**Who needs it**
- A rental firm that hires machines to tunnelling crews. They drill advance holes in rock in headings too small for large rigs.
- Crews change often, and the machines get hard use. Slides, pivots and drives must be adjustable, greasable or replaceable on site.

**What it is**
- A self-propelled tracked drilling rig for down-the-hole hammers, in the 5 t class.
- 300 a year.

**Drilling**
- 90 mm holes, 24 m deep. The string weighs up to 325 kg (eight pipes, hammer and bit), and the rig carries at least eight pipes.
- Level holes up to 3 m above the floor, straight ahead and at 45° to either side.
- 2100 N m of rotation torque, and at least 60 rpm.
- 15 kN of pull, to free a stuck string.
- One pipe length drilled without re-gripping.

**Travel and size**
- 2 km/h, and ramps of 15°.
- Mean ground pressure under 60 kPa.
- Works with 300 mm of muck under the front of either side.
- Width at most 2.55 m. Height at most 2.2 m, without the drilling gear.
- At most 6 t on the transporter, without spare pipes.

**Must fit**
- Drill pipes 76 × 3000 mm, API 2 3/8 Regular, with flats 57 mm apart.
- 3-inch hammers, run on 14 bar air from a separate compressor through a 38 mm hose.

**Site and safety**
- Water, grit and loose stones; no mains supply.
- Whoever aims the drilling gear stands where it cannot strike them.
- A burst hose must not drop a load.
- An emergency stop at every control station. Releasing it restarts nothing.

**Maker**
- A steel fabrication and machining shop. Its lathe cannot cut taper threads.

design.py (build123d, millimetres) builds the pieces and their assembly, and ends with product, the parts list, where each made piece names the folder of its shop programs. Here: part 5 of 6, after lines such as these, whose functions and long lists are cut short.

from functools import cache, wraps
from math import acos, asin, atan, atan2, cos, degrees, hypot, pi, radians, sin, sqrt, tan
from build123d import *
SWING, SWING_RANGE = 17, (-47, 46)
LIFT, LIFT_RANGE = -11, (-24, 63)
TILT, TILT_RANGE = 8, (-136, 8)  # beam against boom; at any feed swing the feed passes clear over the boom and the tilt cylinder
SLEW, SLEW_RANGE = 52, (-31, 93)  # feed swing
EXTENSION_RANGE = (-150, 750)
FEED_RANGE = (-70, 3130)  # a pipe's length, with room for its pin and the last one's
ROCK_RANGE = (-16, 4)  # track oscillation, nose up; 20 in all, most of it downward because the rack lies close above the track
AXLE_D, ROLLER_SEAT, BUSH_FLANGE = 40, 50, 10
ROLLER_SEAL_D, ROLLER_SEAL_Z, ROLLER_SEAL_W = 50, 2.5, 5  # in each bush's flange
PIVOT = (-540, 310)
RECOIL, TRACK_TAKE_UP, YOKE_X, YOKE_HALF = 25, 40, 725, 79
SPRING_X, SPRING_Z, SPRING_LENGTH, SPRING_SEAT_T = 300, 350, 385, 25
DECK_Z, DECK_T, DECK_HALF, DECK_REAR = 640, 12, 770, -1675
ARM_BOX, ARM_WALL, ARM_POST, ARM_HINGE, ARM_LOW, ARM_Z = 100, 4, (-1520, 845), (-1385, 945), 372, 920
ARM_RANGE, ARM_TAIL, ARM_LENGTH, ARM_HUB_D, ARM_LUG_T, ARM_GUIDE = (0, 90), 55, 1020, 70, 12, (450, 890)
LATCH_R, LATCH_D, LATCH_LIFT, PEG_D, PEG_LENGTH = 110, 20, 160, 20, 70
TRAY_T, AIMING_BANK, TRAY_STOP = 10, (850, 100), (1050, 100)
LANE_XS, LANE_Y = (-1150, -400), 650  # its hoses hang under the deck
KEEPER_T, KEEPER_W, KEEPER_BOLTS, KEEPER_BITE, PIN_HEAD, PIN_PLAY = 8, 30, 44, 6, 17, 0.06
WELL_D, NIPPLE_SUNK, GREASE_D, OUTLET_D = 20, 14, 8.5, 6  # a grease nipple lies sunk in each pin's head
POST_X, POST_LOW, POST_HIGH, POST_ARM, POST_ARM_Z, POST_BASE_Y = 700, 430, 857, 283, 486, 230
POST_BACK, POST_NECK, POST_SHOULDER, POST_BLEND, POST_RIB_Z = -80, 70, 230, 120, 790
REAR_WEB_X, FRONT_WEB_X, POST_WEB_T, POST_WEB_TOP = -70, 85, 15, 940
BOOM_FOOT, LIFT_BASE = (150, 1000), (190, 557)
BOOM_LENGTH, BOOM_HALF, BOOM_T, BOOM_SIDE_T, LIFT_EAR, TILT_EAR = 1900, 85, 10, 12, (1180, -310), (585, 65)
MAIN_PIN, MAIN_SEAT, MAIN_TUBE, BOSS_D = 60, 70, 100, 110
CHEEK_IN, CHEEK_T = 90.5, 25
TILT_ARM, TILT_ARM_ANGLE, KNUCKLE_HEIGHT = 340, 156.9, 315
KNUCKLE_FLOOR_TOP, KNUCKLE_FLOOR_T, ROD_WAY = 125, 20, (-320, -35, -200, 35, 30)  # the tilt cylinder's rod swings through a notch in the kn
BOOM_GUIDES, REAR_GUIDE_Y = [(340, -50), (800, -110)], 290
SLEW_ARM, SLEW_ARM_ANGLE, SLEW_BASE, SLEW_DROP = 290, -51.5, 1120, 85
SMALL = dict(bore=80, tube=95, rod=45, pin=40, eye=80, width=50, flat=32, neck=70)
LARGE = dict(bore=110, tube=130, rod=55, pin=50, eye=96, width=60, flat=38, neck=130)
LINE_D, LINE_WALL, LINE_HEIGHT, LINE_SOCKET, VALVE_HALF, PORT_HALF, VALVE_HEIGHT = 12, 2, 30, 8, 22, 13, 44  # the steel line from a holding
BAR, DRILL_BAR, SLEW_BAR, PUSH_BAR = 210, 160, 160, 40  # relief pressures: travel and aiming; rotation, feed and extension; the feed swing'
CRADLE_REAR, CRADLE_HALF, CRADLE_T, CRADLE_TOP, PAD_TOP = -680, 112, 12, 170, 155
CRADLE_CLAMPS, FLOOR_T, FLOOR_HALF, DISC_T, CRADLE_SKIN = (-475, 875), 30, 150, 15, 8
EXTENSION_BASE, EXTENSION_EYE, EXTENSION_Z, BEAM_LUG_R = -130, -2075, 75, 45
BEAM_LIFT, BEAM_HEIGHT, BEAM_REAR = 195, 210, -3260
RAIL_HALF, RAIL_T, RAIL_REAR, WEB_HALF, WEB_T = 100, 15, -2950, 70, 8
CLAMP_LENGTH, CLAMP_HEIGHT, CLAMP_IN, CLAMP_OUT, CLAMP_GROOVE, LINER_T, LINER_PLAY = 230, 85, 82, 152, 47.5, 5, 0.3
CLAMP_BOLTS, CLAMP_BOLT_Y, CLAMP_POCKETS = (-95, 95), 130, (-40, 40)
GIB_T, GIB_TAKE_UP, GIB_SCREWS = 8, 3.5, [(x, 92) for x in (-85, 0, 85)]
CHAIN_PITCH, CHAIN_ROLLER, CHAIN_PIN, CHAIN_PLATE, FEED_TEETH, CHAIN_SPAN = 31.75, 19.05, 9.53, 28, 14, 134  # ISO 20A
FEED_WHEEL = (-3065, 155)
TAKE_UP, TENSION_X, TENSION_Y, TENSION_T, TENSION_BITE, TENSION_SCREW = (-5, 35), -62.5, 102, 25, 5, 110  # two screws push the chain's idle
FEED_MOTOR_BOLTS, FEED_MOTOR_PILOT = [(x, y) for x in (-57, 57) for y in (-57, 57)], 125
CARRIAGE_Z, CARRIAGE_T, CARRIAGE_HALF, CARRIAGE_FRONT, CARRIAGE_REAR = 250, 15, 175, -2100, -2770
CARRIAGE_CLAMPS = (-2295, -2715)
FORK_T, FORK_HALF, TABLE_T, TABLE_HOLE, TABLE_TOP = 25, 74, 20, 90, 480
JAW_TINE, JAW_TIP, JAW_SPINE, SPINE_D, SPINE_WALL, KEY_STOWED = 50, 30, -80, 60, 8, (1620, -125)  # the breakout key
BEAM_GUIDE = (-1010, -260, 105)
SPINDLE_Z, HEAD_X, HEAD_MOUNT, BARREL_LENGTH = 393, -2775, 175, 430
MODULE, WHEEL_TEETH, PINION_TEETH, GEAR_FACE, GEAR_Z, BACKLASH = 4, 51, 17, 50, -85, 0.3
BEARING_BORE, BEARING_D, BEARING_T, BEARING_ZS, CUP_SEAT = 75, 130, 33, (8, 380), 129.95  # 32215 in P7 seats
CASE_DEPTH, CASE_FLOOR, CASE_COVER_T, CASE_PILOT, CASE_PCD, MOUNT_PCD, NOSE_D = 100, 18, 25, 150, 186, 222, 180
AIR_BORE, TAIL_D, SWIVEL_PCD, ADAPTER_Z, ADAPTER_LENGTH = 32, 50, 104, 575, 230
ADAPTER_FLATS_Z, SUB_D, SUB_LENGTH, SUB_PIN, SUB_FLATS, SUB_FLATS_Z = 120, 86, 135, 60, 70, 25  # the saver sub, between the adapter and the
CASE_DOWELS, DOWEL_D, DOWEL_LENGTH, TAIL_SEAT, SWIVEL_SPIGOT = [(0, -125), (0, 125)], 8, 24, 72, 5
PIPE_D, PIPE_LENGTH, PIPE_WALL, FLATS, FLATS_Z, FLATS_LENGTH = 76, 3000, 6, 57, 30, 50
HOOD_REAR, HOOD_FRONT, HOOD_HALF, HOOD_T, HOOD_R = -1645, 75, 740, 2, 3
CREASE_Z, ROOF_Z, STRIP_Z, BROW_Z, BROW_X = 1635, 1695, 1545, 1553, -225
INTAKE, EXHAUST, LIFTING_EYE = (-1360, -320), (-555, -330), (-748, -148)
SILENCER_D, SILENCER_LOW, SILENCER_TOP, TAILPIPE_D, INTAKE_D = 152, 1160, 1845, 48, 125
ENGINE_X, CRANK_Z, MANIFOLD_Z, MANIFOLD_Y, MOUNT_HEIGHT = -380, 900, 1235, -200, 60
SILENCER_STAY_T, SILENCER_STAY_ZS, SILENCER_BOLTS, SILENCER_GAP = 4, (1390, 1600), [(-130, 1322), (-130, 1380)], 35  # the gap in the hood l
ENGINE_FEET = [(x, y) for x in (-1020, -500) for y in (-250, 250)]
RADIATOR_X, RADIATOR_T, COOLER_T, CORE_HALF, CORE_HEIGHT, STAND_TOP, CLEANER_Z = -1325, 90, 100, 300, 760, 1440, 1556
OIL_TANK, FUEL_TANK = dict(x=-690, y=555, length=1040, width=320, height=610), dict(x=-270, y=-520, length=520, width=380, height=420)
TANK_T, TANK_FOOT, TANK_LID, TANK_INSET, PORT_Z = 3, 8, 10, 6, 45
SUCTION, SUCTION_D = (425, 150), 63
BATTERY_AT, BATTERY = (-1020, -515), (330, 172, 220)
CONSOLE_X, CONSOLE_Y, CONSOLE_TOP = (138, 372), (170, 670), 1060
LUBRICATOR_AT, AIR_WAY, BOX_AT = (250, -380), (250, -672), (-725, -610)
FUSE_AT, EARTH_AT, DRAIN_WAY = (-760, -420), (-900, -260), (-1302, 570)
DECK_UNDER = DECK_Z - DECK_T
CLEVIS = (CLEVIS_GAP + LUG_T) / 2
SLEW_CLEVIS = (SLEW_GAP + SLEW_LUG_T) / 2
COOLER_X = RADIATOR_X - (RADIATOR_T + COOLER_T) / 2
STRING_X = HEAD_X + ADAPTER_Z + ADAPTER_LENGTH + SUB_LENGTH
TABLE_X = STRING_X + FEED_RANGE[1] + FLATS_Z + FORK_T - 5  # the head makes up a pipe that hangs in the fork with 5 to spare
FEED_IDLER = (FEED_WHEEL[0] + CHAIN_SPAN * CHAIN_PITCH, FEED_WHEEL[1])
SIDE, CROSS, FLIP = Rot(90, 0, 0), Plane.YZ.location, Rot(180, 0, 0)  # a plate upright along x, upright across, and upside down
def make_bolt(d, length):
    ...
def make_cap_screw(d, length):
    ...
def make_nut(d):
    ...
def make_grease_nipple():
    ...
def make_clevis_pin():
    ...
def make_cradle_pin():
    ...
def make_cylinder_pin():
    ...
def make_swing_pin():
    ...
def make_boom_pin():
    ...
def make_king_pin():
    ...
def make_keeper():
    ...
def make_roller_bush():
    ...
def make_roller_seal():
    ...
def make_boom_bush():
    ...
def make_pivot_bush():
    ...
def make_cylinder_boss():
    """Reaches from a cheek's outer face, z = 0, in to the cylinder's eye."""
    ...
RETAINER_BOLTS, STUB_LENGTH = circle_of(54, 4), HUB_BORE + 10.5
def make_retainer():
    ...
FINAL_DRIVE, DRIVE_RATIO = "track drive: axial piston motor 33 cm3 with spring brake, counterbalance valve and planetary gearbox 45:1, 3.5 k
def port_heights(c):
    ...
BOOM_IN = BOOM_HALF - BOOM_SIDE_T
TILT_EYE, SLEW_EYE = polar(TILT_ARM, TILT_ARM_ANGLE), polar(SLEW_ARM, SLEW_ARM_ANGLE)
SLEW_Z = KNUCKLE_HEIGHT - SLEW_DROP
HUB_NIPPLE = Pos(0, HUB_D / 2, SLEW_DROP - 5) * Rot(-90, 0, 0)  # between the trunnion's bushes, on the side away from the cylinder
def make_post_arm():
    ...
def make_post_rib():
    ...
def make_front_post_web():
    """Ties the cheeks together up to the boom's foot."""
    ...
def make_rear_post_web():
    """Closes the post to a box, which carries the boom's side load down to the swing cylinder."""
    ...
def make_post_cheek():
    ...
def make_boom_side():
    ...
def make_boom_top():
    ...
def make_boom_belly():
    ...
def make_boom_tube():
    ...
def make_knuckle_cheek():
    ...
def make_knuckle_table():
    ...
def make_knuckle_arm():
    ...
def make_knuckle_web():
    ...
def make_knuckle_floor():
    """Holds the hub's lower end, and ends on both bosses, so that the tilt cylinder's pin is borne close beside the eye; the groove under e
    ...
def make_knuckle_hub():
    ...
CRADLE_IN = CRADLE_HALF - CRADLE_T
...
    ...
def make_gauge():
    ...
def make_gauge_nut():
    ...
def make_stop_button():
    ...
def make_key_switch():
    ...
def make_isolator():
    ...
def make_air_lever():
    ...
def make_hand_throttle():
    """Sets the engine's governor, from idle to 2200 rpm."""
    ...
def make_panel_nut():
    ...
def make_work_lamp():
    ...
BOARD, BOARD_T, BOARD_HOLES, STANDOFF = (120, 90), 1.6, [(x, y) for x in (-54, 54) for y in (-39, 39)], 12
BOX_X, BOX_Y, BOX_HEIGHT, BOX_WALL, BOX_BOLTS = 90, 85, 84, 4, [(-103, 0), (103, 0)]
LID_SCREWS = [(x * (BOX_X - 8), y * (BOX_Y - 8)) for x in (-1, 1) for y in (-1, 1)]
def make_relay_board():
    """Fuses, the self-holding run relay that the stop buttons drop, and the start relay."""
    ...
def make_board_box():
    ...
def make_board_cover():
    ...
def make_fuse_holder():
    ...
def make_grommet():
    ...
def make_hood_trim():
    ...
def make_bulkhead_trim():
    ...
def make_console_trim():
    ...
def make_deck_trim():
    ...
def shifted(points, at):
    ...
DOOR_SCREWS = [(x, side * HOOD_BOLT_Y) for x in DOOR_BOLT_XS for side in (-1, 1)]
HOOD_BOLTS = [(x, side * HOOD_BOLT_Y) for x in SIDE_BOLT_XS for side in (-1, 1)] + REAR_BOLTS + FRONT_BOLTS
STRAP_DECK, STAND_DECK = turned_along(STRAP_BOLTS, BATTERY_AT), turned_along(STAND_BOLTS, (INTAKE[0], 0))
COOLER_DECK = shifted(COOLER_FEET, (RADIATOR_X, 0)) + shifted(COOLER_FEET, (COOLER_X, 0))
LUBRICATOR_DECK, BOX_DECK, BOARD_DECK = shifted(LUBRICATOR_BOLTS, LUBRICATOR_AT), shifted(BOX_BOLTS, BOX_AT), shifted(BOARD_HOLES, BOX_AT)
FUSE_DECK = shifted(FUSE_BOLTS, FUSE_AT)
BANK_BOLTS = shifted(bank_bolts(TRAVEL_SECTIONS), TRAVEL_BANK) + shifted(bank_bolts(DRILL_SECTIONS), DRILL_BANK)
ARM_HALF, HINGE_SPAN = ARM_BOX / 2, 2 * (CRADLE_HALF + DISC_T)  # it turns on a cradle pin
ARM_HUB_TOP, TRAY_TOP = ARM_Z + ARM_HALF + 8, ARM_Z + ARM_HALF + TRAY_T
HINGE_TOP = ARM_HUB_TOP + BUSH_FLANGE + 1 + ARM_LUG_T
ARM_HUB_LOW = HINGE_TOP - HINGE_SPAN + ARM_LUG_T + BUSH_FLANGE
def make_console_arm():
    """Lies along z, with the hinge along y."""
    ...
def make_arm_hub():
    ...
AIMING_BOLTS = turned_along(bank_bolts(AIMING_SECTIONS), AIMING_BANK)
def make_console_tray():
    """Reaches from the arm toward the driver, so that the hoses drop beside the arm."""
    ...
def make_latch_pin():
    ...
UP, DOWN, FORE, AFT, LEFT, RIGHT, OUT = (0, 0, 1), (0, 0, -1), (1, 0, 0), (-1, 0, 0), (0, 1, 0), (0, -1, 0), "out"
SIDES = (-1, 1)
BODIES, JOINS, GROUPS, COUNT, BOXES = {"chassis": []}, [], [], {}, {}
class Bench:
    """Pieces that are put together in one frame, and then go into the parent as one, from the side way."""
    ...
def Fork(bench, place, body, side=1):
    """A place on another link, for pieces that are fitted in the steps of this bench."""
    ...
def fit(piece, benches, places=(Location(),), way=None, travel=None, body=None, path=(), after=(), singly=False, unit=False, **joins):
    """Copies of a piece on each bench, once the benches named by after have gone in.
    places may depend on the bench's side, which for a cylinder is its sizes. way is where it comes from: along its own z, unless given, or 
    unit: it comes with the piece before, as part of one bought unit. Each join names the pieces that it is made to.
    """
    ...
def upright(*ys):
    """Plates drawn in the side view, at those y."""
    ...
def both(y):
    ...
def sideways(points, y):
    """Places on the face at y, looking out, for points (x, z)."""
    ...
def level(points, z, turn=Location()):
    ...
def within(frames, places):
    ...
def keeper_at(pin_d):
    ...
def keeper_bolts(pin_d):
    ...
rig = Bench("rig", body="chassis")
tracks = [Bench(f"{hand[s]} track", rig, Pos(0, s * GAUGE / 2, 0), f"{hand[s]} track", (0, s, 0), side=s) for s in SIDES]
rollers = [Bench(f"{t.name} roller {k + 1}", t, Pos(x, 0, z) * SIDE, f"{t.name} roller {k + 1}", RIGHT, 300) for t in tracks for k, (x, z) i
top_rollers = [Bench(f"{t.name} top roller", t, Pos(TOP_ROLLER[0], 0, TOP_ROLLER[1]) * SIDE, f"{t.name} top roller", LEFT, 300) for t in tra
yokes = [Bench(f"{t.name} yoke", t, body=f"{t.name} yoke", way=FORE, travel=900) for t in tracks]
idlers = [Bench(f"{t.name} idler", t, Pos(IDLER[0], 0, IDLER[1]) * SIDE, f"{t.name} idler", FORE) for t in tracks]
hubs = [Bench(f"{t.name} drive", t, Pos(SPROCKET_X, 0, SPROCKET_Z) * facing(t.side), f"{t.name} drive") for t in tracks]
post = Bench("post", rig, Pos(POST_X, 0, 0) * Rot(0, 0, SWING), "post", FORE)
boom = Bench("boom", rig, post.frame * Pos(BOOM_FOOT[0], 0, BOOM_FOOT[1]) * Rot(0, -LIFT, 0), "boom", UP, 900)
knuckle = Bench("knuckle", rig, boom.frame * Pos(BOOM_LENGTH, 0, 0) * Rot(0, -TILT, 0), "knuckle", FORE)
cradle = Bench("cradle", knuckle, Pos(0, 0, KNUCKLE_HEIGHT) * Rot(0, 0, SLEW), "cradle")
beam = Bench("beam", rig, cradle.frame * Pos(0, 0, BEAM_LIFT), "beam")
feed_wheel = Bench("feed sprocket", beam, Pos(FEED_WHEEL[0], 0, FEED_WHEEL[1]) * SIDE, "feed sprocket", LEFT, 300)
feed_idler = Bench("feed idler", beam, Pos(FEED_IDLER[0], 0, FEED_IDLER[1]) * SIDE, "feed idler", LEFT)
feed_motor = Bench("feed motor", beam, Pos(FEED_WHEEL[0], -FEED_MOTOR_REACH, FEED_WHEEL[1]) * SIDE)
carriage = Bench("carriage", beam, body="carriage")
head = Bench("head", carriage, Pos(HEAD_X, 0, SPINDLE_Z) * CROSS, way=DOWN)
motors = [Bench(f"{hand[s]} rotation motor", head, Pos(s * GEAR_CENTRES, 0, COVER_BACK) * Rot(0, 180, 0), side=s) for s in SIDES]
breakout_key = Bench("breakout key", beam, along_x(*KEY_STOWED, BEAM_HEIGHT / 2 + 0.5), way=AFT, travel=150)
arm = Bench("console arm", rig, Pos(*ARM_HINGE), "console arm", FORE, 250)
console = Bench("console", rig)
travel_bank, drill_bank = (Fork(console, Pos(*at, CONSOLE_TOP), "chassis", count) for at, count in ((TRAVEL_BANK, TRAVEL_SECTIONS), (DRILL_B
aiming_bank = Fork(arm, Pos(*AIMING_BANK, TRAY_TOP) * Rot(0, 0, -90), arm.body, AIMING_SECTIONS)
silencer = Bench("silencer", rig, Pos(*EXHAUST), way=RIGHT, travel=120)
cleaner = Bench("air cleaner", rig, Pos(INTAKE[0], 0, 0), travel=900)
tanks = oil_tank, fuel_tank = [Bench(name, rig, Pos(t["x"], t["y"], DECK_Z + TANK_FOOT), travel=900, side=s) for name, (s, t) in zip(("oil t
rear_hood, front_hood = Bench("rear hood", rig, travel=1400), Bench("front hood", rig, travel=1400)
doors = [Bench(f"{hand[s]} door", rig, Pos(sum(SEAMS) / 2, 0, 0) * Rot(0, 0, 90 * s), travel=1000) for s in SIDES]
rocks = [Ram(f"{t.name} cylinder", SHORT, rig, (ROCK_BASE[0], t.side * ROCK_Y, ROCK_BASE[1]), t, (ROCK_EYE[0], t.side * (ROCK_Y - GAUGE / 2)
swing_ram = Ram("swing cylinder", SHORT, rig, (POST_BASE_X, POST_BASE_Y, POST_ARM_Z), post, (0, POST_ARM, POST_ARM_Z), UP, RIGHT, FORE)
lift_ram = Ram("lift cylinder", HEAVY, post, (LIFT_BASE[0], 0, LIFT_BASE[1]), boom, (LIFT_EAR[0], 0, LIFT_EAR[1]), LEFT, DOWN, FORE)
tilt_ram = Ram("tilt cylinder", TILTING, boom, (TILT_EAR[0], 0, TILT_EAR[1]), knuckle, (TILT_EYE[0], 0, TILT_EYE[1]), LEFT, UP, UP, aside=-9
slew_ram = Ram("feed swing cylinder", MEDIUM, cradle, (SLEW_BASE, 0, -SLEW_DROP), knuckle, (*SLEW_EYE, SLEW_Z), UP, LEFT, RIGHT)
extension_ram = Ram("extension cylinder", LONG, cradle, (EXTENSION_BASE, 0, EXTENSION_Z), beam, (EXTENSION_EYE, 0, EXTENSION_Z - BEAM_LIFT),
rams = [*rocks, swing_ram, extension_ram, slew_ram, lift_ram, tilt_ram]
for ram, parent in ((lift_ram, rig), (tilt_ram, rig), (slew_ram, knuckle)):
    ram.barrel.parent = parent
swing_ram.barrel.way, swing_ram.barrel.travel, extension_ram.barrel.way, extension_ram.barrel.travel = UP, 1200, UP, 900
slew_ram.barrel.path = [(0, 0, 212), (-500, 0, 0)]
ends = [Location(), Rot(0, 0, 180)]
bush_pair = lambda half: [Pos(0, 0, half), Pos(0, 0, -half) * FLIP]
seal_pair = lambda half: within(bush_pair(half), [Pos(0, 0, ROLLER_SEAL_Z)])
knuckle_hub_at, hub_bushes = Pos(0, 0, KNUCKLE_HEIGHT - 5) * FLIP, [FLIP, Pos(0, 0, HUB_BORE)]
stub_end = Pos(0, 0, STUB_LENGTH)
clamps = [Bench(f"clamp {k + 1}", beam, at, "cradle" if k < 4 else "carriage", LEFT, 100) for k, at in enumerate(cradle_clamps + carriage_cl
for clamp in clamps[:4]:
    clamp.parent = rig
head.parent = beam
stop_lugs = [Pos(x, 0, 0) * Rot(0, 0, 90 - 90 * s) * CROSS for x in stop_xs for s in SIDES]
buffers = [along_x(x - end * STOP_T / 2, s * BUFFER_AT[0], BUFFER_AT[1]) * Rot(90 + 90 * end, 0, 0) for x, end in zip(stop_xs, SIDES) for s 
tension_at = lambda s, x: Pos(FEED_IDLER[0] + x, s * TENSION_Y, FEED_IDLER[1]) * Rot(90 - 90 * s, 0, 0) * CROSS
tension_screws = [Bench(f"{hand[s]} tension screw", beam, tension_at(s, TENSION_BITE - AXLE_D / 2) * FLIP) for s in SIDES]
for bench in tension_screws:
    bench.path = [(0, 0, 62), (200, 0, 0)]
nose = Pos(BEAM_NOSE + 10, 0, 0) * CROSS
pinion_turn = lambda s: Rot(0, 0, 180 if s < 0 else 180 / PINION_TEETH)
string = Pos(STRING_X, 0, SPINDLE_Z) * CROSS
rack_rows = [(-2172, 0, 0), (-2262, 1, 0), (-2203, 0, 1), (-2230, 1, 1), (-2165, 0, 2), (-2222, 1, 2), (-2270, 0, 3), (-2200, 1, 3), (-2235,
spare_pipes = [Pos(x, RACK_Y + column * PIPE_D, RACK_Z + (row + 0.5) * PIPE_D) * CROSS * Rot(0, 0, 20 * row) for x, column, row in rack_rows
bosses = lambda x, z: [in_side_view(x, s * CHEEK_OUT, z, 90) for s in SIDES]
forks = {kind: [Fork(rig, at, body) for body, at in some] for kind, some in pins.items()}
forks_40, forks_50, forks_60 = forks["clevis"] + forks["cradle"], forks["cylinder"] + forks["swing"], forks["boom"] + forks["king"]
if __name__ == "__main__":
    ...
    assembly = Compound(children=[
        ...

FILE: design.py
        *fit(make_post_rib(), post, [Pos(0, 0, POST_RIB_Z)], UP, weld="Post tube"),  # Post rib
        *fit(make_rear_post_web(), post, [Pos(REAR_WEB_X + POST_WEB_T / 2, 0, 0) * CROSS], AFT, weld="Post foot, Post rib"),  # Rear post web
        *fit(make_front_post_web(), post, [Pos(FRONT_WEB_X + POST_WEB_T / 2, 0, 0) * CROSS], FORE, weld="Post foot, Post rib"),  # Front post web
        *fit(make_post_cheek(), post, both(CHEEK_IN + CHEEK_T / 2), OUT, weld="Post foot, Post rib, Rear post web, Front post web"),  # Post cheek
        *fit(make_post_arm(), post, [Pos(0, 0, POST_ARM_Z + CLEVIS)], LEFT, weld="Post cheek"),  # Post arm
        *fit(make_cylinder_boss(), post, bosses(*LIFT_BASE), weld="Post cheek"),  # Cylinder boss
        *fit(make_boom_bush(), post, [Pos(0, 0, POST_HIGH), Pos(0, 0, POST_LOW) * FLIP], travel=300, press="Post tube"),  # Boom bush
        *fit(make_boom_belly(), boom),  # Boom belly
        *fit(make_boom_side(), boom, both(BOOM_IN + BOOM_SIDE_T / 2), OUT, weld="Boom belly"),  # Boom side
        *fit(make_boom_top(), boom, way=UP, weld="Boom side"),  # Boom top
        *fit(make_boom_tube(), boom, [Pos(x, BOOM_HALF, 0) * SIDE for x in (0, BOOM_LENGTH)], weld="Boom side, Boom top, Boom belly"),  # Boom tube
        *fit(make_cylinder_boss(), boom, bosses(*LIFT_EAR) + bosses(*TILT_EAR), weld="Boom side"),  # Cylinder boss
        *fit(make_hose_guide(), boom, [Pos(x, s * BOOM_HALF, z) * Rot(0, 0, 90 - 90 * s) * CROSS for x, z in BOOM_GUIDES for s in SIDES], OUT, weld="Boom side"),  # Hose guide
        *fit(make_boom_bush(), boom, [at for s in SIDES for at in sideways([(0, 0), (BOOM_LENGTH, 0)], s * BOOM_HALF)], press="Boom tube"),  # Boom bush
        *fit(make_knuckle_hub(), knuckle, [knuckle_hub_at]),  # Knuckle hub
        *fit(make_knuckle_table(), knuckle, [Pos(0, 0, SLEW_Z - SLEW_CLEVIS)], UP, weld="Knuckle hub"),  # Knuckle table
        *fit(make_knuckle_arm(), knuckle, [Pos(0, 0, SLEW_Z + SLEW_CLEVIS)], UP, weld="Knuckle hub"),  # Knuckle arm
        *fit(make_knuckle_web(), knuckle, [Pos(110, 0, 0) * CROSS], DOWN, weld="Knuckle table"),  # Knuckle web
        *fit(make_knuckle_floor(), knuckle, [Pos(0, 0, KNUCKLE_FLOOR_TOP - KNUCKLE_FLOOR_T / 2)], DOWN, weld="Knuckle hub, Knuckle web"),  # Knuckle floor
        *fit(make_knuckle_cheek(), knuckle, both(CHEEK_IN + CHEEK_T / 2), OUT, weld="Knuckle table, Knuckle web, Knuckle floor"),  # Knuckle cheek
        *fit(make_cylinder_boss(), knuckle, bosses(*TILT_EYE), weld="Knuckle cheek, Knuckle floor"),  # Cylinder boss
        *fit(make_pivot_bush(), knuckle, within([knuckle_hub_at], hub_bushes), travel=260, press="Knuckle hub"),  # Pivot bush
        *fit(make_grease_nipple(), knuckle, [knuckle_hub_at * HUB_NIPPLE]),  # Grease nipple
        *fit(make_cradle_floor(), cradle, [Pos(0, 0, FLOOR_T / 2)]),  # Cradle floor
        *fit(make_trunnion(), cradle, [FLIP], weld="Cradle floor"),  # Trunnion
        *fit(make_cradle_rib(), cradle, [Pos(135, 0, 0) * CROSS], UP, weld="Cradle floor"),  # Cradle rib
        *fit(make_cradle_belly(), cradle, [Pos(0, 0, CRADLE_SKIN / 2)], FORE, weld="Cradle floor"),  # Cradle belly
        *fit(make_cradle_side(), cradle, both(CRADLE_IN + CRADLE_T / 2), OUT, weld="Cradle floor, Cradle rib, Cradle belly"),  # Cradle side
        *fit(make_cradle_lug(), cradle, [Pos(SLEW_BASE, 0, -s * SLEW_CLEVIS - SLEW_DROP) for s in SIDES], FORE, weld="Cradle side", singly=True),  # Cradle lug
        *fit(make_cradle_end(), cradle, [Pos(CRADLE_END - 15, 0, 0) * CROSS], FORE, weld="Cradle side, Cradle lug"),  # Cradle end
        *fit(make_cradle_boss(), cradle, [at * FLIP for s in SIDES for at in sideways([EXTENSION_PIN], s * CRADLE_IN)], UP, weld="Cradle side"),  # Cradle boss
        *fit(make_cradle_disc(), cradle, [Pos(EXTENSION_BASE, 0, EXTENSION_Z) * at for at in both(CRADLE_HALF + DISC_T / 2)], OUT, weld="Cradle side"),  # Cradle disc
        *fit(make_cradle_pad(), cradle, [Pos(x, 0, PAD_TOP - PAD_T / 2) for x in CRADLE_CLAMPS], UP, weld="Cradle side"),  # Cradle pad
        *fit(make_cradle_top(), cradle, [Pos(0, 0, PAD_TOP - CRADLE_T / 2)], UP, weld="Cradle side, Cradle pad, Trunnion"),  # Cradle top
        *fit(make_retainer(), knuckle, [cradle_in_knuckle := Pos(0, 0, KNUCKLE_HEIGHT) * Rot(0, 0, SLEW) * FLIP * stub_end], travel=250, body="cradle", after=[extension_ram.barrel, cradle]),  # Retainer
        *fit(make_bolt(12, 30), knuckle, within([cradle_in_knuckle], level(RETAINER_BOLTS, 12)), travel=250, body="cradle"),  # Bolt M12x30
        # feed beam
        *fit(make_bottom_rail(), beam, [Pos(0, 0, RAIL_T / 2)]),  # Bottom rail
        *fit(make_left_beam_web(), beam, upright(WEB_HALF - WEB_T / 2), UP, weld="Bottom rail"),  # Left beam web
        *fit(make_right_beam_web(), beam, upright(WEB_T / 2 - WEB_HALF), UP, weld="Bottom rail"),  # Right beam web
        *fit(make_top_rail(), beam, [Pos(0, 0, BEAM_HEIGHT - RAIL_T / 2)], UP, weld="Left beam web, Right beam web"),  # Top rail
        *fit(make_motor_pad(), beam, [Pos(FEED_WHEEL[0], -WEB_HALF - 10, FEED_WHEEL[1]) * SIDE], OUT, weld="Right beam web"),  # Motor pad
        *fit(make_idler_pad(), beam, [Pos(FEED_IDLER[0], 0, FEED_IDLER[1]) * at for at in both(WEB_HALF + CRADLE_T / 2)], OUT, weld="Left beam web, Right beam web"),  # Idler pad
        *fit(make_tension_block(), beam, [tension_at(s, TENSION_X) for s in SIDES], OUT, weld="Idler pad"),  # Tension block
        *fit(make_grease_boss(), beam, sideways([(-2855, 122)], WEB_HALF), weld="Left beam web"),  # Grease boss
        *fit(make_beam_tail(), beam, both(WEB_HALF + CRADLE_T / 2), OUT, weld="Left beam web, Right beam web"),  # Beam tail
        *fit(make_tail_tube(), beam, [Pos(TAIL_TUBE[0], WEB_HALF + CRADLE_T + 10, TAIL_TUBE[1]) * SIDE], weld="Beam tail"),  # Tail tube
        *fit(make_beam_lug(), beam, [Pos(EXTENSION_EYE, 0, EXTENSION_Z - BEAM_LIFT) * at for at in both(CLEVIS)], DOWN, weld="Bottom rail"),  # Beam lug
        *fit(make_stop_lug(), beam, stop_lugs, "own x", weld="Left beam web, Right beam web, Top rail"),  # Stop lug
        *fit(make_beam_hose_guide(), beam, [Pos(BEAM_GUIDE[0], -WEB_HALF, BEAM_GUIDE[2]) * Rot(0, 0, -90)], RIGHT, weld="Right beam web"),  # Beam hose guide
        *fit(make_fork_table(), beam, [Pos(TABLE_X + TABLE_T / 2, 0, 0) * CROSS], UP, weld="Top rail"),  # Fork table
        *fit(make_table_cheek(), beam, both(FORK_HALF + 8.5), OUT, weld="Top rail, Fork table"),  # Table cheek
        *fit(make_key_holder(), beam, [along_x(*KEY_STOWED, BEAM_HEIGHT / 2)], RIGHT, weld="Right beam web"),  # Key holder
        *fit(make_key_spine(), breakout_key, [Pos(JAW_SPINE, 0, FORK_T / 2)]),  # Key spine
        *fit(make_sub_jaw(), breakout_key, way=DOWN, weld="Key spine"),  # Sub jaw
        *fit(make_pipe_jaw(), breakout_key, [Pos(0, 0, JAW_SPAN)], UP, weld="Key spine"),  # Pipe jaw
        *fit(make_feed_idler_hub(), feed_idler, [Pos(0, 0, -FEED_IDLER_HALF)]),  # Feed idler hub
        *fit(make_feed_hub(), feed_wheel, [Pos(0, 0, -FEED_HUB / 2)]),  # Feed hub
        *fit(make_feed_sprocket(), [feed_wheel, feed_idler], [Rot(0, 0, 90)], travel=100, weld="Feed hub, Feed idler hub"),  # Feed sprocket
        *fit(make_roller_bush(), feed_idler, bush_pair(FEED_IDLER_HALF), press="Feed idler hub"),  # Roller bush
        *fit(make_roller_seal(), feed_idler, seal_pair(FEED_IDLER_HALF)),  # Roller seal
        *fit(make_nose_plate(), beam, [nose], weld="Left beam web, Right beam web, Top rail, Bottom rail"),  # Nose plate
        *fit(make_beam_foot(), beam, [nose * Pos(0, FOOT_Z, 10)], weld="Nose plate"),  # Beam foot
        *fit(make_feed_motor(), feed_motor),  # Feed motor
        *fit(make_feed_motor_shaft(), feed_motor, body="feed sprocket", unit=True),  # Feed motor shaft
        *fit(make_feed_key(), feed_motor, [Pos(AXLE_D / 2 + 3 - FEED_KEY[1], 0, -FEED_MOTOR_REACH)], FORE, 100, "feed sprocket"),  # Feed key
        *fit(make_bolt(12, 35), beam, sideways(shifted(FEED_MOTOR_BOLTS, FEED_WHEEL), -FEED_MOTOR_REACH - 18), travel=280, after=[feed_idler, feed_wheel, feed_motor]),  # Bolt M12x35
        *fit(make_end_washer(), beam, sideways([FEED_WHEEL], FEED_HUB / 2), travel=100, body="feed sprocket"),  # End washer
        *fit(make_bolt(10, 20), beam, sideways([FEED_WHEEL], FEED_HUB / 2 + 5), travel=100, body="feed sprocket"),  # Bolt M10x20
        *fit(make_idler_pin(), beam, [feed_idler_pin := Pos(FEED_IDLER[0], 0, FEED_IDLER[1]) * SIDE]),  # Idler pin
        *fit(make_grease_nipple(), beam, [feed_idler_pin * Pos(0, 0, TENSION_Y + 22 - NIPPLE_SUNK)]),  # Grease nipple
        *fit(make_bolt(16, TENSION_SCREW), tension_screws, [Pos(0, 0, TENSION_SCREW)]),  # Bolt M16x110
        *fit(make_nut(16), tension_screws, [Pos(0, 0, TENSION_BITE - AXLE_D / 2 - TENSION_X + TENSION_T / 2)], DOWN),  # Nut M16

        *fit(make_feed_buffer(), beam, buffers),  # Feed buffer
        *fit(make_pipe_guide(), beam, [nose * Pos(0, SPINDLE_Z, 10)], after=tension_screws),  # Pipe guide
        *fit(make_bolt(12, 35), beam, within([nose * Pos(0, SPINDLE_Z, 0)], level(GUIDE_BOLTS, 25))),  # Bolt M12x35
        *fit(make_pipe_fork(), beam, [nose * Pos(*FORK_BOLT, 10 + FORK_T / 2) * Rot(0, 0, -25)]),  # Pipe fork
        *fit(make_bolt(12, 45), beam, [nose * Pos(*FORK_BOLT, 10 + FORK_T)]),  # Bolt M12x45
        *fit(make_bolt(12, KEY_SCREW), beam, [Pos(*KEY_STOWED, (BEAM_HEIGHT + SUB_FLATS) / 2 + KEY_SCREW)], after=[breakout_key]),  # Bolt M12x55
        # rotary head
        *fit(make_head_barrel(), head),  # Head barrel
        *fit(make_bearing_cup(), head, [Pos(0, 0, BEARING_ZS[1]), Pos(0, 0, BEARING_ZS[0] + BEARING_T) * FLIP], travel=90, press="Head barrel"),  # Bearing cup
        *fit(make_bearing_cone(), head, [Pos(0, 0, BEARING_ZS[1])], travel=90, body="spindle"),  # Bearing cone
        *fit(make_nose_seal(), head, [Pos(0, 0, COLLAR_Z + 4)], press="Head barrel"),  # Nose seal
        *fit(make_spindle(), head, body="spindle"),  # Spindle
        *fit(make_bearing_cone(), head, [Pos(0, 0, BEARING_ZS[0] + BEARING_T) * FLIP], travel=260, body="spindle"),  # Bearing cone
        *fit(make_bearing_nut(), head, [Pos(0, 0, BEARING_ZS[0] - 14)], DOWN, body="spindle"),  # Bearing nut
        *fit(make_gear_case(), head, way=DOWN),  # Gear case
        *fit(make_bolt(12, 35), head, level(CASE_BOLTS, -CASE_FLOOR, FLIP), travel=130),  # Bolt M12x35
        *fit(make_gear_wheel(), head, [Pos(0, 0, GEAR_Z)], DOWN, body="spindle"),  # Gear wheel
        *fit(make_wheel_nut(), head, [Pos(0, 0, GEAR_Z - 13)], DOWN, body="spindle"),  # Wheel nut
        *fit(make_dowel(), head, level(CASE_DOWELS, -CASE_DEPTH - DOWEL_LENGTH / 2), DOWN, 40, press="Gear case"),  # Dowel 8x24
        *fit(make_case_cover(), head, [Pos(0, 0, COVER_BACK + CASE_COVER_T / 2)], DOWN),  # Case cover
        *fit(make_bolt(10, 40), head, level(COVER_SCREWS, COVER_BACK, FLIP)),  # Bolt M10x40
        *fit(make_oil_plug(), head, level(OIL_PLUGS, COVER_BACK, FLIP)),  # Oil plug
        *fit(make_tail_seal(), head, [Pos(0, 0, COVER_BACK + SWIVEL_SPIGOT + 1)], DOWN, press="Case cover"),  # Tail seal
        *fit(make_swivel(), swivel := Bench("swivel", head, Pos(0, 0, COVER_BACK) * FLIP)),  # Swivel
        *fit(make_swivel_seal(), swivel, [Pos(0, 0, z) for z in SWIVEL_SEALS], DOWN, 100, singly=True),  # Swivel seal
        *fit(make_cap_screw(10, 25), head, level(SWIVEL_SCREWS, COVER_BACK - 14, FLIP), after=[swivel]),  # Cap screw M10x25
        *fit(make_rotation_motor(), motors),  # Rotation motor
        *fit(make_rotation_shaft(), motors, lambda s: [pinion_turn(s)], body="{name}", unit=True),  # Rotation shaft
        *fit(make_pinion_key(), motors, lambda s: [pinion_turn(s) * Pos(PINION_SEAT / 2 + 3 - PINION_KEY[1], 0, COVER_BACK - GEAR_Z - GEAR_FACE / 2)], "own x", 60, "{name}"),  # Pinion key
        *fit(make_pinion(), motors, lambda s: [pinion_turn(s) * Pos(0, 0, COVER_BACK - GEAR_Z - GEAR_FACE)], DOWN, body="{name}"),  # Pinion
        *fit(make_end_washer(), motors, [Pos(0, 0, COVER_BACK - GEAR_Z - GEAR_FACE) * FLIP], body="{name}"),  # End washer
        *fit(make_bolt(10, 20), motors, [Pos(0, 0, COVER_BACK - GEAR_Z - GEAR_FACE - 5) * FLIP], body="{name}"),  # Bolt M10x20
        *fit(make_cap_screw(12, 30), head, level(MOTOR_SCREWS, COVER_BACK - 16, FLIP), travel=320, after=motors),  # Cap screw M12x30
        *fit(make_air_elbow(), head, [Pos(0, 0, COVER_BACK - SWIVEL_LENGTH) * FLIP]),  # Air elbow
        *fit(make_carriage_plate(), carriage, [Pos(0, 0, CARRIAGE_Z + CARRIAGE_T / 2)]),  # Carriage plate
        *fit(make_head_mount(), carriage, [along_x(HEAD_X + HEAD_MOUNT + CHEEK_T / 2, 0, SPINDLE_Z)], UP, weld="Carriage plate"),  # Head mount
        *fit(make_carriage_cheek(), carriage, both(CHEEK_Y + CRADLE_T / 2), OUT, weld="Carriage plate, Head mount"),  # Carriage cheek
        *fit(make_carriage_lug(), carriage, both(CHEEK_Y + CRADLE_T / 2), UP, weld="Carriage plate"),  # Carriage lug
        *fit(make_chain_anchor(), carriage, [SIDE], DOWN, weld="Carriage plate"),  # Chain anchor
        *fit(make_slide_clamp(), clamps),  # Slide clamp
        *fit(make_slide_liner(), clamps, [Pos(0, 0, CLAMP_GROOVE)], RIGHT, 60),  # Slide liner
        *fit(make_bolt(8, 16), clamps, sideways([(x, CLAMP_GROOVE) for x in CLAMP_POCKETS], GROOVE_FLOOR + 12), travel=60),  # Bolt M8x16
        *fit(make_slide_gib(), clamps, [Pos(0, 0, CLAMP_GROOVE + RAIL_FACE + GIB_T / 2)], RIGHT, 60),  # Slide gib
        *fit(make_gib_screw(), clamps, level(GIB_SCREWS, CLAMP_GROOVE + RAIL_FACE + GIB_T + 20)),  # Gib screw
        *fit(make_bolt(16, 35), beam, level([(at + x, y) for at in CARRIAGE_CLAMPS for x, y in CLAMP_HOLES], CARRIAGE_TOP), body="carriage", after=[carriage, *clamps[4:]]),  # Bolt M16x35
        *fit(make_feed_chain(), beam, [Pos(FEED_WHEEL[0], 0, FEED_WHEEL[1]) * SIDE], "wound"),  # Feed chain
        *fit(make_bolt(12, 40), beam, within([Pos(HEAD_X, 0, SPINDLE_Z) * CROSS], level(MOUNT_BOLTS, HEAD_MOUNT + CHEEK_T)), travel=700, body="carriage", after=[head]),  # Bolt M12x40
        *fit(make_adapter(), beam, [along_x(HEAD_X + ADAPTER_Z, 0, SPINDLE_Z)], travel=150, body="spindle"),  # Adapter
        *fit(make_set_screw(), beam, within([along_x(HEAD_X, 0, SPINDLE_Z)], dog_places(49, ADAPTER_Z + DOG_Z)), body="spindle"),  # Set screw
        *fit(make_saver_sub(), beam, [along_x(STRING_X - SUB_LENGTH, 0, SPINDLE_Z)], travel=150, body="spindle"),  # Saver sub
        # engine, cooling, tanks and controls
        *fit(make_engine_mount(), rig, level(ENGINE_FEET, DECK_Z)),  # Engine mount
        *fit(make_engine(), rig, way=UP, travel=800),  # Engine
        *fit(make_nut(12), rig, level(ENGINE_FEET, FOOT_UNDER + 16)),  # Nut M12
        *fit(make_pump_plate(), rig, [along_x(ENGINE_X, 0, CRANK_Z)]),  # Pump plate
        *fit(make_bolt(10, 30), rig, within([along_x(ENGINE_X, 0, CRANK_Z)], level(ADAPTER_BOLTS, PLATE_T))),  # Bolt M10x30
        *fit(make_pump(), rig, [along_x(ENGINE_X + PLATE_T, 0, CRANK_Z)], travel=110),  # Pump
        *fit(make_cap_screw(12, 30), rig, within([along_x(ENGINE_X, 0, CRANK_Z)], level(PUMP_BOLTS, PLATE_T + 15))),  # Cap screw M12x30
        *fit(make_oil_tank_shell(), oil_tank),  # Oil tank shell
        *fit(make_oil_tank_baffle(), oil_tank, [CROSS], UP, 650, weld="Oil tank shell"),  # Oil tank baffle
        *fit(make_oil_tank_side(), oil_tank, upright(tank_wall := OIL_TANK["width"] / 2 - TANK_INSET), OUT, weld="Oil tank shell"),  # Oil tank side
        *fit(make_oil_tank_suction_side(), oil_tank, upright(-tank_wall), OUT, weld="Oil tank shell"),  # Oil tank suction side
        *fit(make_suction_stub(), oil_tank, sideways([SUCTION], -tank_wall - TANK_T / 2), weld="Oil tank suction side"),  # Suction stub
        *fit(make_oil_tank_lid(), oil_tank, [Pos(0, 0, OIL_TANK["height"] + TANK_LID / 2)], UP, weld="Oil tank shell, Oil tank side, Oil tank suction side"),  # Oil tank lid
        *fit(make_fuel_tank_shell(), fuel_tank),  # Fuel tank shell
        *fit(make_fuel_tank_side(), fuel_tank, both(FUEL_TANK["width"] / 2 - TANK_INSET), OUT, weld="Fuel tank shell"),  # Fuel tank side
        *fit(make_fuel_tank_lid(), fuel_tank, [Pos(0, 0, FUEL_TANK["height"] + TANK_LID / 2)], UP, weld="Fuel tank shell, Fuel tank side"),  # Fuel tank lid
        *fit(make_heat_shield(), fuel_tank, [Pos(0, 0, FUEL_TANK["height"] + TANK_LID) * ALONG], UP, weld="Fuel tank lid"),  # Heat shield
        *fit(make_tank_foot(), tanks, lambda s: within(ends, [Pos(TANKS[s]["length"] / 2 + 5, 0, -TANK_FOOT / 2)]), DOWN, weld="Oil tank shell, Fuel tank shell"),  # Tank foot
        *fit(make_tank_port(), tanks, lambda s: within(ends, [along_x(TANKS[s]["length"] / 2, 0, PORT_Z)]), weld="Oil tank shell, Fuel tank shell"),  # Tank port
        *fit(make_filler_cap(), oil_tank, [Pos(*FILLERS[1], OIL_TANK["height"] + TANK_LID)]),  # Filler cap
        *fit(make_hose_tail(), fuel_tank, [Pos(*FILLERS[-1], FUEL_TANK["height"] + TANK_LID)]),  # Hose tail
        *fit(make_return_filter(), oil_tank, [Pos(FILTER_X, 0, OIL_TANK["height"] + TANK_LID) * Rot(0, 0, 180)]),  # Return filter
        *fit(make_bolt(10, 25), oil_tank, level(shifted(FILTER_BOLTS, (FILTER_X, 0)), OIL_TANK["height"] + TANK_LID + 12)),  # Bolt M10x25
        *fit(make_bolt(10, 16), rig, level(TANK_BOLTS, DECK_Z + TANK_FOOT), travel=1000, after=tanks),  # Bolt M10x16
        *fit(make_radiator(), rig, [Pos(RADIATOR_X, 0, DECK_Z)], AFT, 400),  # Radiator
        *fit(make_oil_cooler(), rig, [Pos(COOLER_X, 0, DECK_Z)], AFT, 400),  # Oil cooler
        *fit(make_bolt(10, 20), rig, level(COOLER_DECK, DECK_Z + 8)),  # Bolt M10x20
        *fit(make_cleaner_stand(), cleaner, [ALONG]),  # Cleaner stand
        *fit(make_stay_grommet(), cleaner, level(STAYS, STAND_TOP)),  # Stay grommet
        *fit(make_air_cleaner(), cleaner, way=UP),  # Air cleaner
        *fit(make_bolt(8, 16), cleaner, level(CLEANER_BOLTS, STAND_TOP - 5, FLIP)),  # Bolt M8x16
        *fit(make_bolt(10, 16), rig, level(STAND_DECK, DECK_Z + 5), after=[cleaner]),  # Bolt M10x16
        *fit(make_silencer_shell(), silencer, [Pos(0, 0, SILENCER_LOW + SILENCER_END)]),  # Silencer shell
        *fit(make_silencer_floor(), silencer, [Pos(0, 0, SILENCER_LOW)], DOWN, weld="Silencer shell"),  # Silencer floor
        *fit(make_silencer_lid(), silencer, [Pos(0, 0, SILENCER_TOP - SILENCER_END)], UP, weld="Silencer shell"),  # Silencer lid
        *fit(make_tailpipe(), silencer, [Pos(0, 0, SILENCER_TOP - TAILPIPE["inside"]) * Rot(0, 0, -75)], UP, 350, weld="Silencer lid"),  # Tailpipe
        *fit(make_exhaust_stub(), silencer, [Pos(0, MANIFOLD_Y - EXHAUST[1] - 2, MANIFOLD_Z) * SIDE], LEFT, weld="Silencer shell"),  # Exhaust stub
        *fit(make_exhaust_flange(), silencer, [Pos(0, MANIFOLD_Y - EXHAUST[1], MANIFOLD_Z) * SIDE], LEFT, weld="Exhaust stub"),  # Exhaust flange
        *fit(make_silencer_stay(), silencer, [along_x(s * (SILENCER_D + SILENCER_STAY_T) / 2, -EXHAUST[1], 0) for s in SIDES], LEFT, weld="Silencer shell"),  # Silencer stay
        *fit(make_bolt(10, 25), rig, sideways(shifted(MANIFOLD_BOLTS, (EXHAUST[0], MANIFOLD_Z)), MANIFOLD_Y - 10), travel=28, after=[silencer]),  # Bolt M10x25
        *fit(make_bolt(10, 20), rig, within(SILENCER_SEATS, [Pos(0, 0, SILENCER_STAY_T)])),  # Bolt M10x20
        *fit(make_battery(), rig, [Pos(BATTERY_AT[0], BATTERY_AT[1] + s * BATTERY[1] / 2, DECK_Z) * Rot(0, 0, 90 + 90 * s) for s in SIDES], UP, 900, singly=True),  # Battery
        *fit(make_battery_strap(), rig, [Pos(*BATTERY_AT, DECK_Z) * ALONG], UP, 900),  # Battery strap
        *fit(make_board_box(), rig, [Pos(*BOX_AT, DECK_Z)], UP, 700),  # Board box
        *fit(make_relay_board(), rig, [Pos(*BOX_AT, DECK_Z + STANDOFF)], UP, 700),  # Relay board
        *fit(make_cap_screw(4, 8), rig, level(BOARD_DECK, DECK_Z + STANDOFF + BOARD_T)),  # Cap screw M4x8
        *fit(make_board_cover(), rig, [Pos(*BOX_AT, DECK_Z + BOX_HEIGHT)], UP, 700),  # Board cover
        *fit(make_cap_screw(4, 12), rig, level(shifted(LID_SCREWS, BOX_AT), DECK_Z + BOX_HEIGHT + BOX_WALL)),  # Cap screw M4x12
        *fit(make_fuse_holder(), rig, [Pos(*FUSE_AT, DECK_Z)], UP, 700),  # Fuse holder
        *fit(make_bolt(8, 12), rig, level([EARTH_AT], DECK_Z) + level(FUSE_DECK, DECK_Z + 4)),  # Bolt M8x12
        *fit(make_grommet(), rig, level([AIR_WAY, DRAIN_WAY], DECK_Z), travel=30),  # Grommet
        *fit(make_deck_trim(), rig, level(DECK_WINDOW_PLACES, DECK_Z), travel=30),  # Deck trim
        *fit(make_console(), console, [ALONG], UP),  # Console
        *fit(make_console_trim(), console, [Pos(0, CONSOLE_Y[0], 0) * SIDE], travel=20),  # Console trim
        *fit(make_travel_valve_bank(), travel_bank, way=UP),  # Travel valve bank
        *fit(make_drill_valve_bank(), drill_bank, way=UP),  # Drill valve bank
        *fit(make_bolt(8, 25), console, level(BANK_BOLTS, CONSOLE_TOP + 12)),  # Bolt M8x25
        *fit(make_nut(8), console, level(BANK_BOLTS, CONSOLE_TOP - 4, FLIP), travel=500),  # Nut M8
        *fit(make_bolt(8, 16), rig, level(STRAP_DECK, DECK_Z + STRAP_GAP + 3) + level(CONSOLE_BOLTS + BOX_DECK, DECK_Z + 4), after=[console]),  # Bolt M8x16
        *fit(make_lubricator(), rig, [Pos(*LUBRICATOR_AT, DECK_Z)], UP, 600),  # Lubricator
        *fit(make_bolt(10, 16), rig, level(LUBRICATOR_DECK, DECK_Z + 8)),  # Bolt M10x16
        # the aiming console
        *fit(make_console_arm(), arm, [along_x(0, 0, ARM_Z)]),  # Console arm
        *fit(make_arm_hub(), arm, [Pos(0, 0, ARM_HUB_LOW)], weld="Console arm"),  # Arm hub
        *fit(make_console_tray(), arm, [Pos(0, 0, TRAY_TOP - TRAY_T / 2)], UP, weld="Console arm"),  # Console tray
        *fit(make_hose_guide(), arm, [along_x(ARM_GUIDE[0], ARM_HALF, ARM_GUIDE[1])], LEFT, weld="Console arm"),  # Hose guide
        *fit(make_roller_bush(), arm, arm_bushes := [Pos(0, 0, ARM_HUB_TOP), Pos(0, 0, ARM_HUB_LOW) * FLIP], press="Arm hub"),  # Roller bush
        *fit(make_roller_seal(), arm, within(arm_bushes, [Pos(0, 0, ROLLER_SEAL_Z)])),  # Roller seal
        *fit(make_aiming_valve_bank(), aiming_bank, way=UP),  # Aiming valve bank
        *fit(make_bolt(8, 20), arm, level(AIMING_BOLTS, TRAY_TOP + 12)),  # Bolt M8x20
        *fit(make_stop_button(), arm, level([TRAY_STOP], TRAY_TOP)),  # Stop button
        *fit(make_panel_nut(), arm, level([TRAY_STOP], TRAY_TOP - TRAY_T, FLIP), travel=55),  # Panel nut
        # the links are hung one on the other, each with its cylinder, and pinned
        *fit(make_king_pin(), forks["king"], after=[rocks[0].barrel, rocks[1].barrel, swing_ram.barrel, post]),  # King pin
        *fit(make_boom_pin(), forks["boom"], after=[lift_ram.barrel, boom, tilt_ram.barrel, slew_ram.barrel, knuckle]),  # Boom pin
        *fit(make_cylinder_pin(), forks["cylinder"]),  # Cylinder pin
        *fit(make_swing_pin(), forks["swing"]),  # Swing pin
        *fit(make_bolt(16, 40), on_cradle := Fork(rig, cradle.frame, "cradle"), level(shifted(CLAMP_HOLES, (CRADLE_CLAMPS[0], 0)), PAD_TOP - PAD_T, FLIP), travel=500, after=[beam, *clamps[:4]]),  # Bolt M16x40
        *fit(make_bolt(16, 40), on_cradle, level(shifted(CLAMP_HOLES, (CRADLE_CLAMPS[1], 0)), PAD_TOP - PAD_T, FLIP), path=[(0, 0, -50), (1500, 0, 0)]),  # Bolt M16x40
        *fit(make_clevis_pin(), forks["clevis"]),  # Clevis pin
        *fit(make_cradle_pin(), forks["cradle"], after=[arm]),  # Cradle pin
        *fit(make_latch_pin(), latch := Fork(rig, arm.frame * Pos(LATCH_R, 0, HINGE_TOP), "latch pin")),  # Latch pin
        *fit(make_grease_nipple(), forks_40 + forks_50 + forks_60, [Pos(0, 0, PIN_HEAD - NIPPLE_SUNK)]),  # Grease nipple
        *fit(make_keeper(), forks_40, [keeper_at(SMALL["pin"])], "own x", 12),  # Keeper
        *fit(make_keeper(), forks_50, [keeper_at(LARGE["pin"])], "own x", 12),  # Keeper
        *fit(make_keeper(), forks_60, [keeper_at(MAIN_PIN)], "own x", 12),  # Keeper
        *fit(make_bolt(10, 20), forks_40, keeper_bolts(SMALL["pin"])),  # Bolt M10x20
        *fit(make_bolt(10, 20), forks_50, keeper_bolts(LARGE["pin"])),  # Bolt M10x20
        *fit(make_bolt(10, 20), forks_60, keeper_bolts(MAIN_PIN)),  # Bolt M10x20
        *fit(make_working_pipe(), Fork(rig, beam.frame, "spindle"), [string], travel=4000),  # Working pipe
        *fit(make_hammer(), Fork(rig, beam.frame, "spindle"), [string * Pos(0, 0, PIPE_LENGTH)], travel=1000),  # Hammer
        # housing
        *fit(make_hoop(), rear_hood, [Pos(HOOP_XS[0], 0, 0) * ALONG]),  # Hoop
        *fit(make_hoop_rib(), rear_hood, [Pos(HOOP_XS[0] - 25, 0, 0) * CROSS], DOWN, weld="Hoop"),  # Hoop rib
        *fit(make_roof_nut(), rear_hood, level(ROOF_BOLTS[:3], HOOP_UNDER, FLIP), weld="Hoop"),  # Roof nut
        *fit(make_bulkhead(), rear_hood, [Pos(BULKHEAD_X - HOOD_T / 2, 0, 0) * CROSS], DOWN, 1100, weld="Hoop"),  # Bulkhead
        *fit(make_right_corner_post(), rear_hood, [ALONG], RIGHT, weld="Hoop"),  # Right corner post
        *fit(make_left_corner_post(), rear_hood, [ALONG], LEFT, weld="Hoop"),  # Left corner post
        *fit(make_grille_panel(), rear_hood, way=AFT, weld="Hoop, Right corner post, Left corner post"),  # Grille panel
        *fit(make_hoop(), front_hood, [Pos(HOOP_XS[1], 0, 0) * Rot(0, 0, 180) * ALONG]),  # Hoop
        *fit(make_hoop_rib(), front_hood, [Pos(HOOP_XS[1] + 25, 0, 0) * CROSS], DOWN, weld="Hoop"),  # Hoop rib
        *fit(make_roof_nut(), front_hood, level(ROOF_BOLTS[3:], HOOP_UNDER, FLIP), weld="Hoop"),  # Roof nut
        *fit(make_eye_nut(), front_hood, level([LIFTING_EYE], HOOP_UNDER, FLIP), weld="Hoop"),  # Eye nut
        *fit(make_right_front_side(), front_hood, [ALONG], RIGHT, weld="Hoop"),  # Right front side
        *fit(make_left_front_side(), front_hood, [ALONG], LEFT, weld="Hoop"),  # Left front side
        *fit(make_front_panel(), front_hood, way=(1, 0, 1), weld="Hoop, Right front side, Left front side"),  # Front panel
        *fit(make_door(), doors),  # Door
        *fit(make_door_lip(), doors, [Pos(HOOD_HALF - 1.5 * HOOD_T, 0, 0) * CROSS], AFT, weld="Door"),  # Door lip
        *fit(make_hood_trim(), front_hood, on_front([(0, 0)]), travel=20),  # Hood trim
        *fit(make_bulkhead_trim(), rear_hood, [Pos(BULKHEAD_X, 0, 0) * CROSS], travel=20),  # Bulkhead trim
        *fit(make_filler_neck(), front_hood, neck := on_front([FUEL_NECK])),  # Filler neck
        *fit(make_bolt(8, 20), front_hood, within(neck, level(NECK_BOLTS, 6))),  # Bolt M8x20
        *fit(make_nut(8), front_hood, within(neck, level(NECK_BOLTS, -HOOD_T, FLIP))),  # Nut M8
        *fit(make_filler_cap(), front_hood, within(neck, [NECK_MOUTH])),  # Filler cap
        *fit(make_gauge(), front_hood, on_front(GAUGES)),  # Gauge
        *fit(make_stop_button(), front_hood, on_front(STOP_BUTTONS)),  # Stop button
        *fit(make_key_switch(), front_hood, on_front([KEY_SWITCH])),  # Key switch
        *fit(make_isolator(), front_hood, on_front([ISOLATOR])),  # Isolator
        *fit(make_air_lever(), front_hood, on_front([AIR_LEVER])),  # Air lever
        *fit(make_hand_throttle(), front_hood, on_front([THROTTLE])),  # Hand throttle
        *fit(make_work_lamp(), front_hood, on_front([LAMP])),  # Work lamp
        *fit(make_gauge_nut(), front_hood, within(on_front(GAUGES), [behind := Pos(0, 0, -HOOD_T) * FLIP]), travel=70),  # Gauge nut

        *fit(make_panel_nut(), front_hood, within(on_front(PANEL_CONTROLS), [behind]), travel=55),  # Panel nut
        *fit(make_nut(10), front_hood, within(on_front([LAMP]), [behind])),  # Nut M10
        *fit(make_bolt(8, 12), rig, level(HOOD_BOLTS, FLANGE_TOP), travel=1100, after=[rear_hood, front_hood, *doors]),  # Bolt M8x12
        *fit(make_door_screw(), rig, level(DOOR_SCREWS, FLANGE_TOP), travel=1100),  # Door screw
        *fit(make_roof(), rig, [ALONG], UP, 400),  # Roof
        *fit(make_bolt(8, 16), rig, level(ROOF_BOLTS, ROOF_Z)),  # Bolt M8x16
        *fit(make_lifting_eye(), rig, [Pos(*LIFTING_EYE, ROOF_Z) * Rot(0, 0, 15)]),  # Lifting eye
        *fit(make_precleaner(), rig, [Pos(*INTAKE)], UP, clamp="Air cleaner"),  # Precleaner
        *fit(make_spare_pipe(), rig, spare_pipes, UP, 500, singly=True),  # Spare pipe
    ])

    # ------------------------------------------------------------ joints and drives

    joints, loops, stops, couples, springs, drives = [], [], [], [], [], []

    def joint(name, kind, on, moves, at, axis, span=None, pose=0, **words):
        joints.append({"name": name, "type": kind, "on": on, "moves": moves, "at": at, "axis": axis, **({"range": [round(end - pose, 2) for end in span]} if span else {}), **words})

    def drive(name, by, rated, peak, speed, brake=True):
        drives.append({"joint": name, "by": by, "rated": round(rated), "peak": round(peak), "speed": speed, "brake": brake})

    for t, yoke, idler, top, hub in zip(tracks, yokes, idlers, top_rollers, hubs):
        travel = f"{t.name} travel"
        joint(f"{t.name} oscillation", "hinge", "chassis", t.body, t.point(PIVOT[0], 0, PIVOT[1]), RIGHT, ROCK_RANGE)
        joint(travel, "hinge", t.body, hub.body, hub.point(), LEFT)
        joint(f"{t.name} motor", "hinge", t.body, f"{hub.name} rotor", hub.point(), LEFT)
        joint(f"{t.name} recoil", "slide", t.body, yoke.body, idler.point(), AFT, (0, RECOIL))
        couples.append({"follows": f"{t.name} motor", "drive": travel, "ratio": -DRIVE_RATIO, "between": hub.find("Drive rotor") + hub.find("Drive hub"), "unit": True})
        for wheel in [idler, top] + [r for r in rollers if r.parent is t]:
            joint(wheel.name, "hinge", wheel.parent.body if wheel is not idler else yoke.body, wheel.body, wheel.point(), LEFT)
            couples.append({"follows": wheel.name, "drive": travel, "between": wheel.find(("tread", "roller"))[:1] + hub.find("Sprocket"), "belt": t.find("Track chain")[0]})
        stops += [{"joint": f"{t.name} recoil", "at": end, "between": t.find(a)[-1:] + t.find(b)} for end, a, b in ((0, "Spring nut", "Spring seat"), (RECOIL, "Idler slide", "Outer track side"))]
        springs.append({"copy": yoke.find("Recoil spring")[0], "from": [t.body, t.point(SPRING_X, 0, SPRING_Z)], "to": [yoke.body, t.point(SPRING_X + SPRING_LENGTH, 0, SPRING_Z)]})
        drive(travel, hub.find("Drive case") + hub.find("Drive rotor"), 3500, 4200, 170)
    joint("boom swing", "hinge", "chassis", "post", post.point(0, 0, POST_HIGH), UP, SWING_RANGE, SWING)
    joint("boom lift", "hinge", "post", "boom", boom.point(), boom.direction(RIGHT), LIFT_RANGE, LIFT)
    joint("feed tilt", "hinge", "boom", "knuckle", knuckle.point(), knuckle.direction(RIGHT), TILT_RANGE, TILT)
    joint("feed swing", "hinge", "knuckle", "cradle", cradle.point(), cradle.direction(UP), SLEW_RANGE, SLEW)
    joint("extension", "slide", "cradle", "beam", beam.point(), beam.direction(FORE), EXTENSION_RANGE)
    joint("feed", "slide", "beam", "carriage", beam.point(CARRIAGE_MIDDLE, 0, CARRIAGE_Z), beam.direction(FORE), FEED_RANGE)
    joint("rotation", "hinge", "carriage", "spindle", head.point(), head.direction(UP))
    joint("latch pin", "slide", "chassis", latch.body, latch.point(), UP, (0, LATCH_LIFT), loose=True)
    joint("console arm", "hinge", "chassis", arm.body, arm.point(0, 0, ARM_Z), UP, ARM_RANGE, holds_by=["Latch pin-1", "Console arm-1"])
    stops += [{"joint": "console arm", "at": end, "between": ["Console arm-1", peg]} for end, peg in zip(ARM_RANGE, rig.find("Stop peg"))]
    for motor in motors:
        joint(motor.name, "hinge", "carriage", motor.name, motor.point(), head.direction(UP))
        couples.append({"follows": motor.name, "drive": "rotation", "ratio": -WHEEL_TEETH / PINION_TEETH, "between": motor.find("Pinion") + head.find("Gear wheel")})
    for wheel in (feed_wheel, feed_idler):
        joint(wheel.name, "hinge", "beam", wheel.body, wheel.point(), beam.direction(LEFT))
    couples.append({"follows": "feed idler", "drive": "feed sprocket", "between": feed_idler.find("Feed sprocket") + feed_wheel.find("Feed sprocket"), "belt": "Feed chain-1"})
    couples.append({"follows": "feed sprocket", "drive": "feed", "ratio": 360 / (FEED_TEETH * CHAIN_PITCH), "between": feed_wheel.find("Feed sprocket") + beam.find("Chain anchor"), "belt": "Feed chain-1"})
    stops += [{"joint": "feed", "at": end, "between": pair} for end, pair in zip(FEED_RANGE, (["Slide clamp-7", "Feed buffer-2"], ["Slide clamp-5", "Feed buffer-4"]))]
    for ram in rams:  # the boom's and tracks' hinges end where their pistons meet cap and gland
        piston_area, rod_area, bar = pi * ram.sizes["bore"] ** 2 / 4, pi * ram.sizes["rod"] ** 2 / 4, DRILL_BAR if ram is extension_ram else BAR
        joint(f"{ram.name} pin", "hinge", ram.home.body, ram.barrel.body, ram.base, ram.axis)
        joint(ram.name, "slide", ram.barrel.body, ram.rod.body, ram.rod.point(), ram.rod.direction(UP), (0, ram.sizes["stroke"]), ram.out)
        loops.append({"between": [ram.rod.body, ram.far.body], "at": ram.tip, "axis": ram.axis})
        drive(ram.name, ram.barrel.find("cylinder barrel") + ram.rod.find("cylinder rod"), (piston_area - rod_area) * bar / 10, piston_area * (SLEW_BAR if ram is slew_ram else bar) / 10, 100 if ram is extension_ram else 50)
    drive("feed", ["Feed motor-1", "Feed motor shaft-1"], 18000, 19500, 300)
    drive("rotation", ["Rotation motor-1", "Rotation shaft-1"], 2100, 2400, 420, brake=False)
    JOINS += [["Guard rail-1", "Platform bracket-1", "weld"], ["Platform bracket-2", "Gantry-1", "weld"]]
    for k, (_, column, row) in enumerate(rack_rows):
        below = [f"Spare pipe-{n + 1}" for n, other in enumerate(rack_rows) if other[1:] == (column, row - 1)]
        JOINS += [[f"Spare pipe-{k + 1}", under, "rests"] for under in below or rig.find("Pipe rack")]

    # ------------------------------------------------------------ hoses and wires

    cables = []
    DUSTY_HOSE, OIL, WIRE = "#7d8587 rubber", "#2c2c2e rubber", "black plastic"

    def cable(d, finish, *spots):
        """Runs through spots (bench, x, y, z), smoothly; it starts and ends along its first and last leg."""
        points = [Vector(bench.point(*at)) for bench, *at in spots]
        legs = [(b - a).normalized() for a, b in zip(points, points[1:])]
        ways = [(a + b).normalized() for a, b in zip(legs[:1] + legs, legs + legs[-1:])]
        cables.append({"d": d, "finish": finish, "through": [[spot[0].body, [round(v, 1) for v in p], [round(v, 3) for v in w]] for spot, p, w in zip(spots, points, ways)]})

    def on(bench, *points):
        return [(bench, *p) for p in points]

    def valve_port(bank, section, side):
        """Down from a port of a valve bank; before the first section and past the last lie its inlets and outlets."""
        count = bank.side
        y = (section - (count - 1) / 2) * SECTION if 0 <= section < count else (1 if section > 0 else -1) * (count * SECTION / 2 + 15)
        return on(bank, *[(18 * side, y, -drop) for drop in (22, 45)])

    def ram_port(ram, side, flank=0):
        """Onto one of the holding valve's two ports, in its top or in the flank on that side."""
        z, r = port_heights(ram.sizes)[ram.valve_end] + 10 * side, ram.sizes["tube"] / 2
        return on(ram.ports, *[(r + LINE_HEIGHT, flank * (20 + out), z) if flank else (r + VALVE_HEIGHT + out, 0, z) for out in (25, 0)])

    def lane(column, row, inside=True):
        """A place in the bundle of four by four from the aiming bank: down by the arm's hinge, forward under the deck and, if inside, up into the housing."""
        a, b, z = 22 * (column - 1.5), 22 * (row - 1.5), DECK_UNDER - HOSE_REACH
        way = on(arm, (ARM_GUIDE[0], ARM_HALF + HOSE_REACH + a, ARM_GUIDE[1] + b), (220 - b / 2, 125 + a, 830 + 0.85 * b), (80 - 0.85 * b, 120 + a, 690 + b / 2))
        way += on(rig, (-1365 - b, 950 + 0.6 * a, 555 - 0.8 * a), (-1350 - b, 790 - 0.3 * b, 530 - a), (-1275 - b / 2, 680 - 0.85 * b, 545 - a), *[(x, LANE_Y - b, z - a) for x in LANE_XS])
        return way + on(rig, (-170, 610 - b, z - a), (-25 + 0.85 * a, 565 - b, DECK_UNDER - 8 - a / 2)) * inside

    def aiming(section, side, **words):
        """From a port of the aiming bank into the lane; the hoses from the far end run lowest."""
        column, row = [(0, 0), (1, 0), (2, 0), (3, 0), (0, 1), (1, 1), (2, 1), (3, 1), (0, 2), (1, 2), (2, 2), (3, 2), (0, 3), (1, 3)][2 * (AIMING_SECTIONS - section) + (side < 0)]
        port = valve_port(aiming_bank, section, side)
        (_, _, y, _), across = port[0], AIMING_BANK[1] - ARM_HALF - HOSE_REACH - 22 * (column - 1.5)
        return port + on(aiming_bank, (across * 0.8 + 15, y - 95, -95 - 20 * (3 - row))) + lane(column, row, **words)

    def along_boom(side, y, z):
        return on(boom, *[(x, side * (BOOM_HALF + HOSE_REACH) + y, up + z) for x, up in BOOM_GUIDES])

    def over_post(side, y, z):
        if side < 0:
            return on(rig, (205 + y, 400, 945 + z), (235 + y, 165, 950 + z), (340 + y, 20, 985 + z), (490 + y / 2, -110 + y, 1030 + z)) + on(post, (0, -195 + y, 1050 + z))
        # on the left they stand in a bow, which lasts to the end of the swing to the right
        return on(rig, (270, 470 + y, 860 + z / 2), (450, 430 + y, 980 + z / 2), (570 - z, 380 + y, 1250 + z / 2)) + on(post, (140, 230 + y, 1340 + z), (320 + z, 180 + y, 1160 + z / 2), (385 + z / 2, 165 + y, 950 + z))

    def hanging_loop(y, z):
        """From the boom down almost to the floor, and up through the beam's guide."""
        x, out, up = BEAM_GUIDE
        return on(boom, (1010 + z, -215 + y, -190 + z / 2), (1250 + z, -470 + y, -560 + z / 4)) + on(beam, (-1190 - z, -200 + y, -960 - z), (-1390 - z, out + y, -600), (-1170 - z, out + y, -210), (x - z, out + y, up))

    def head_port(motor, x):
        return on(motor, (x, 135, 222), (x, 72, 222))

    def behind_panel(at, depth=45, aside=0):
        return on(rig, (HOOD_FRONT - depth - 45, at[0] + aside, at[1] - 15), (HOOD_FRONT - depth, at[0] + aside, at[1]))

    right_motor, left_motor = motors
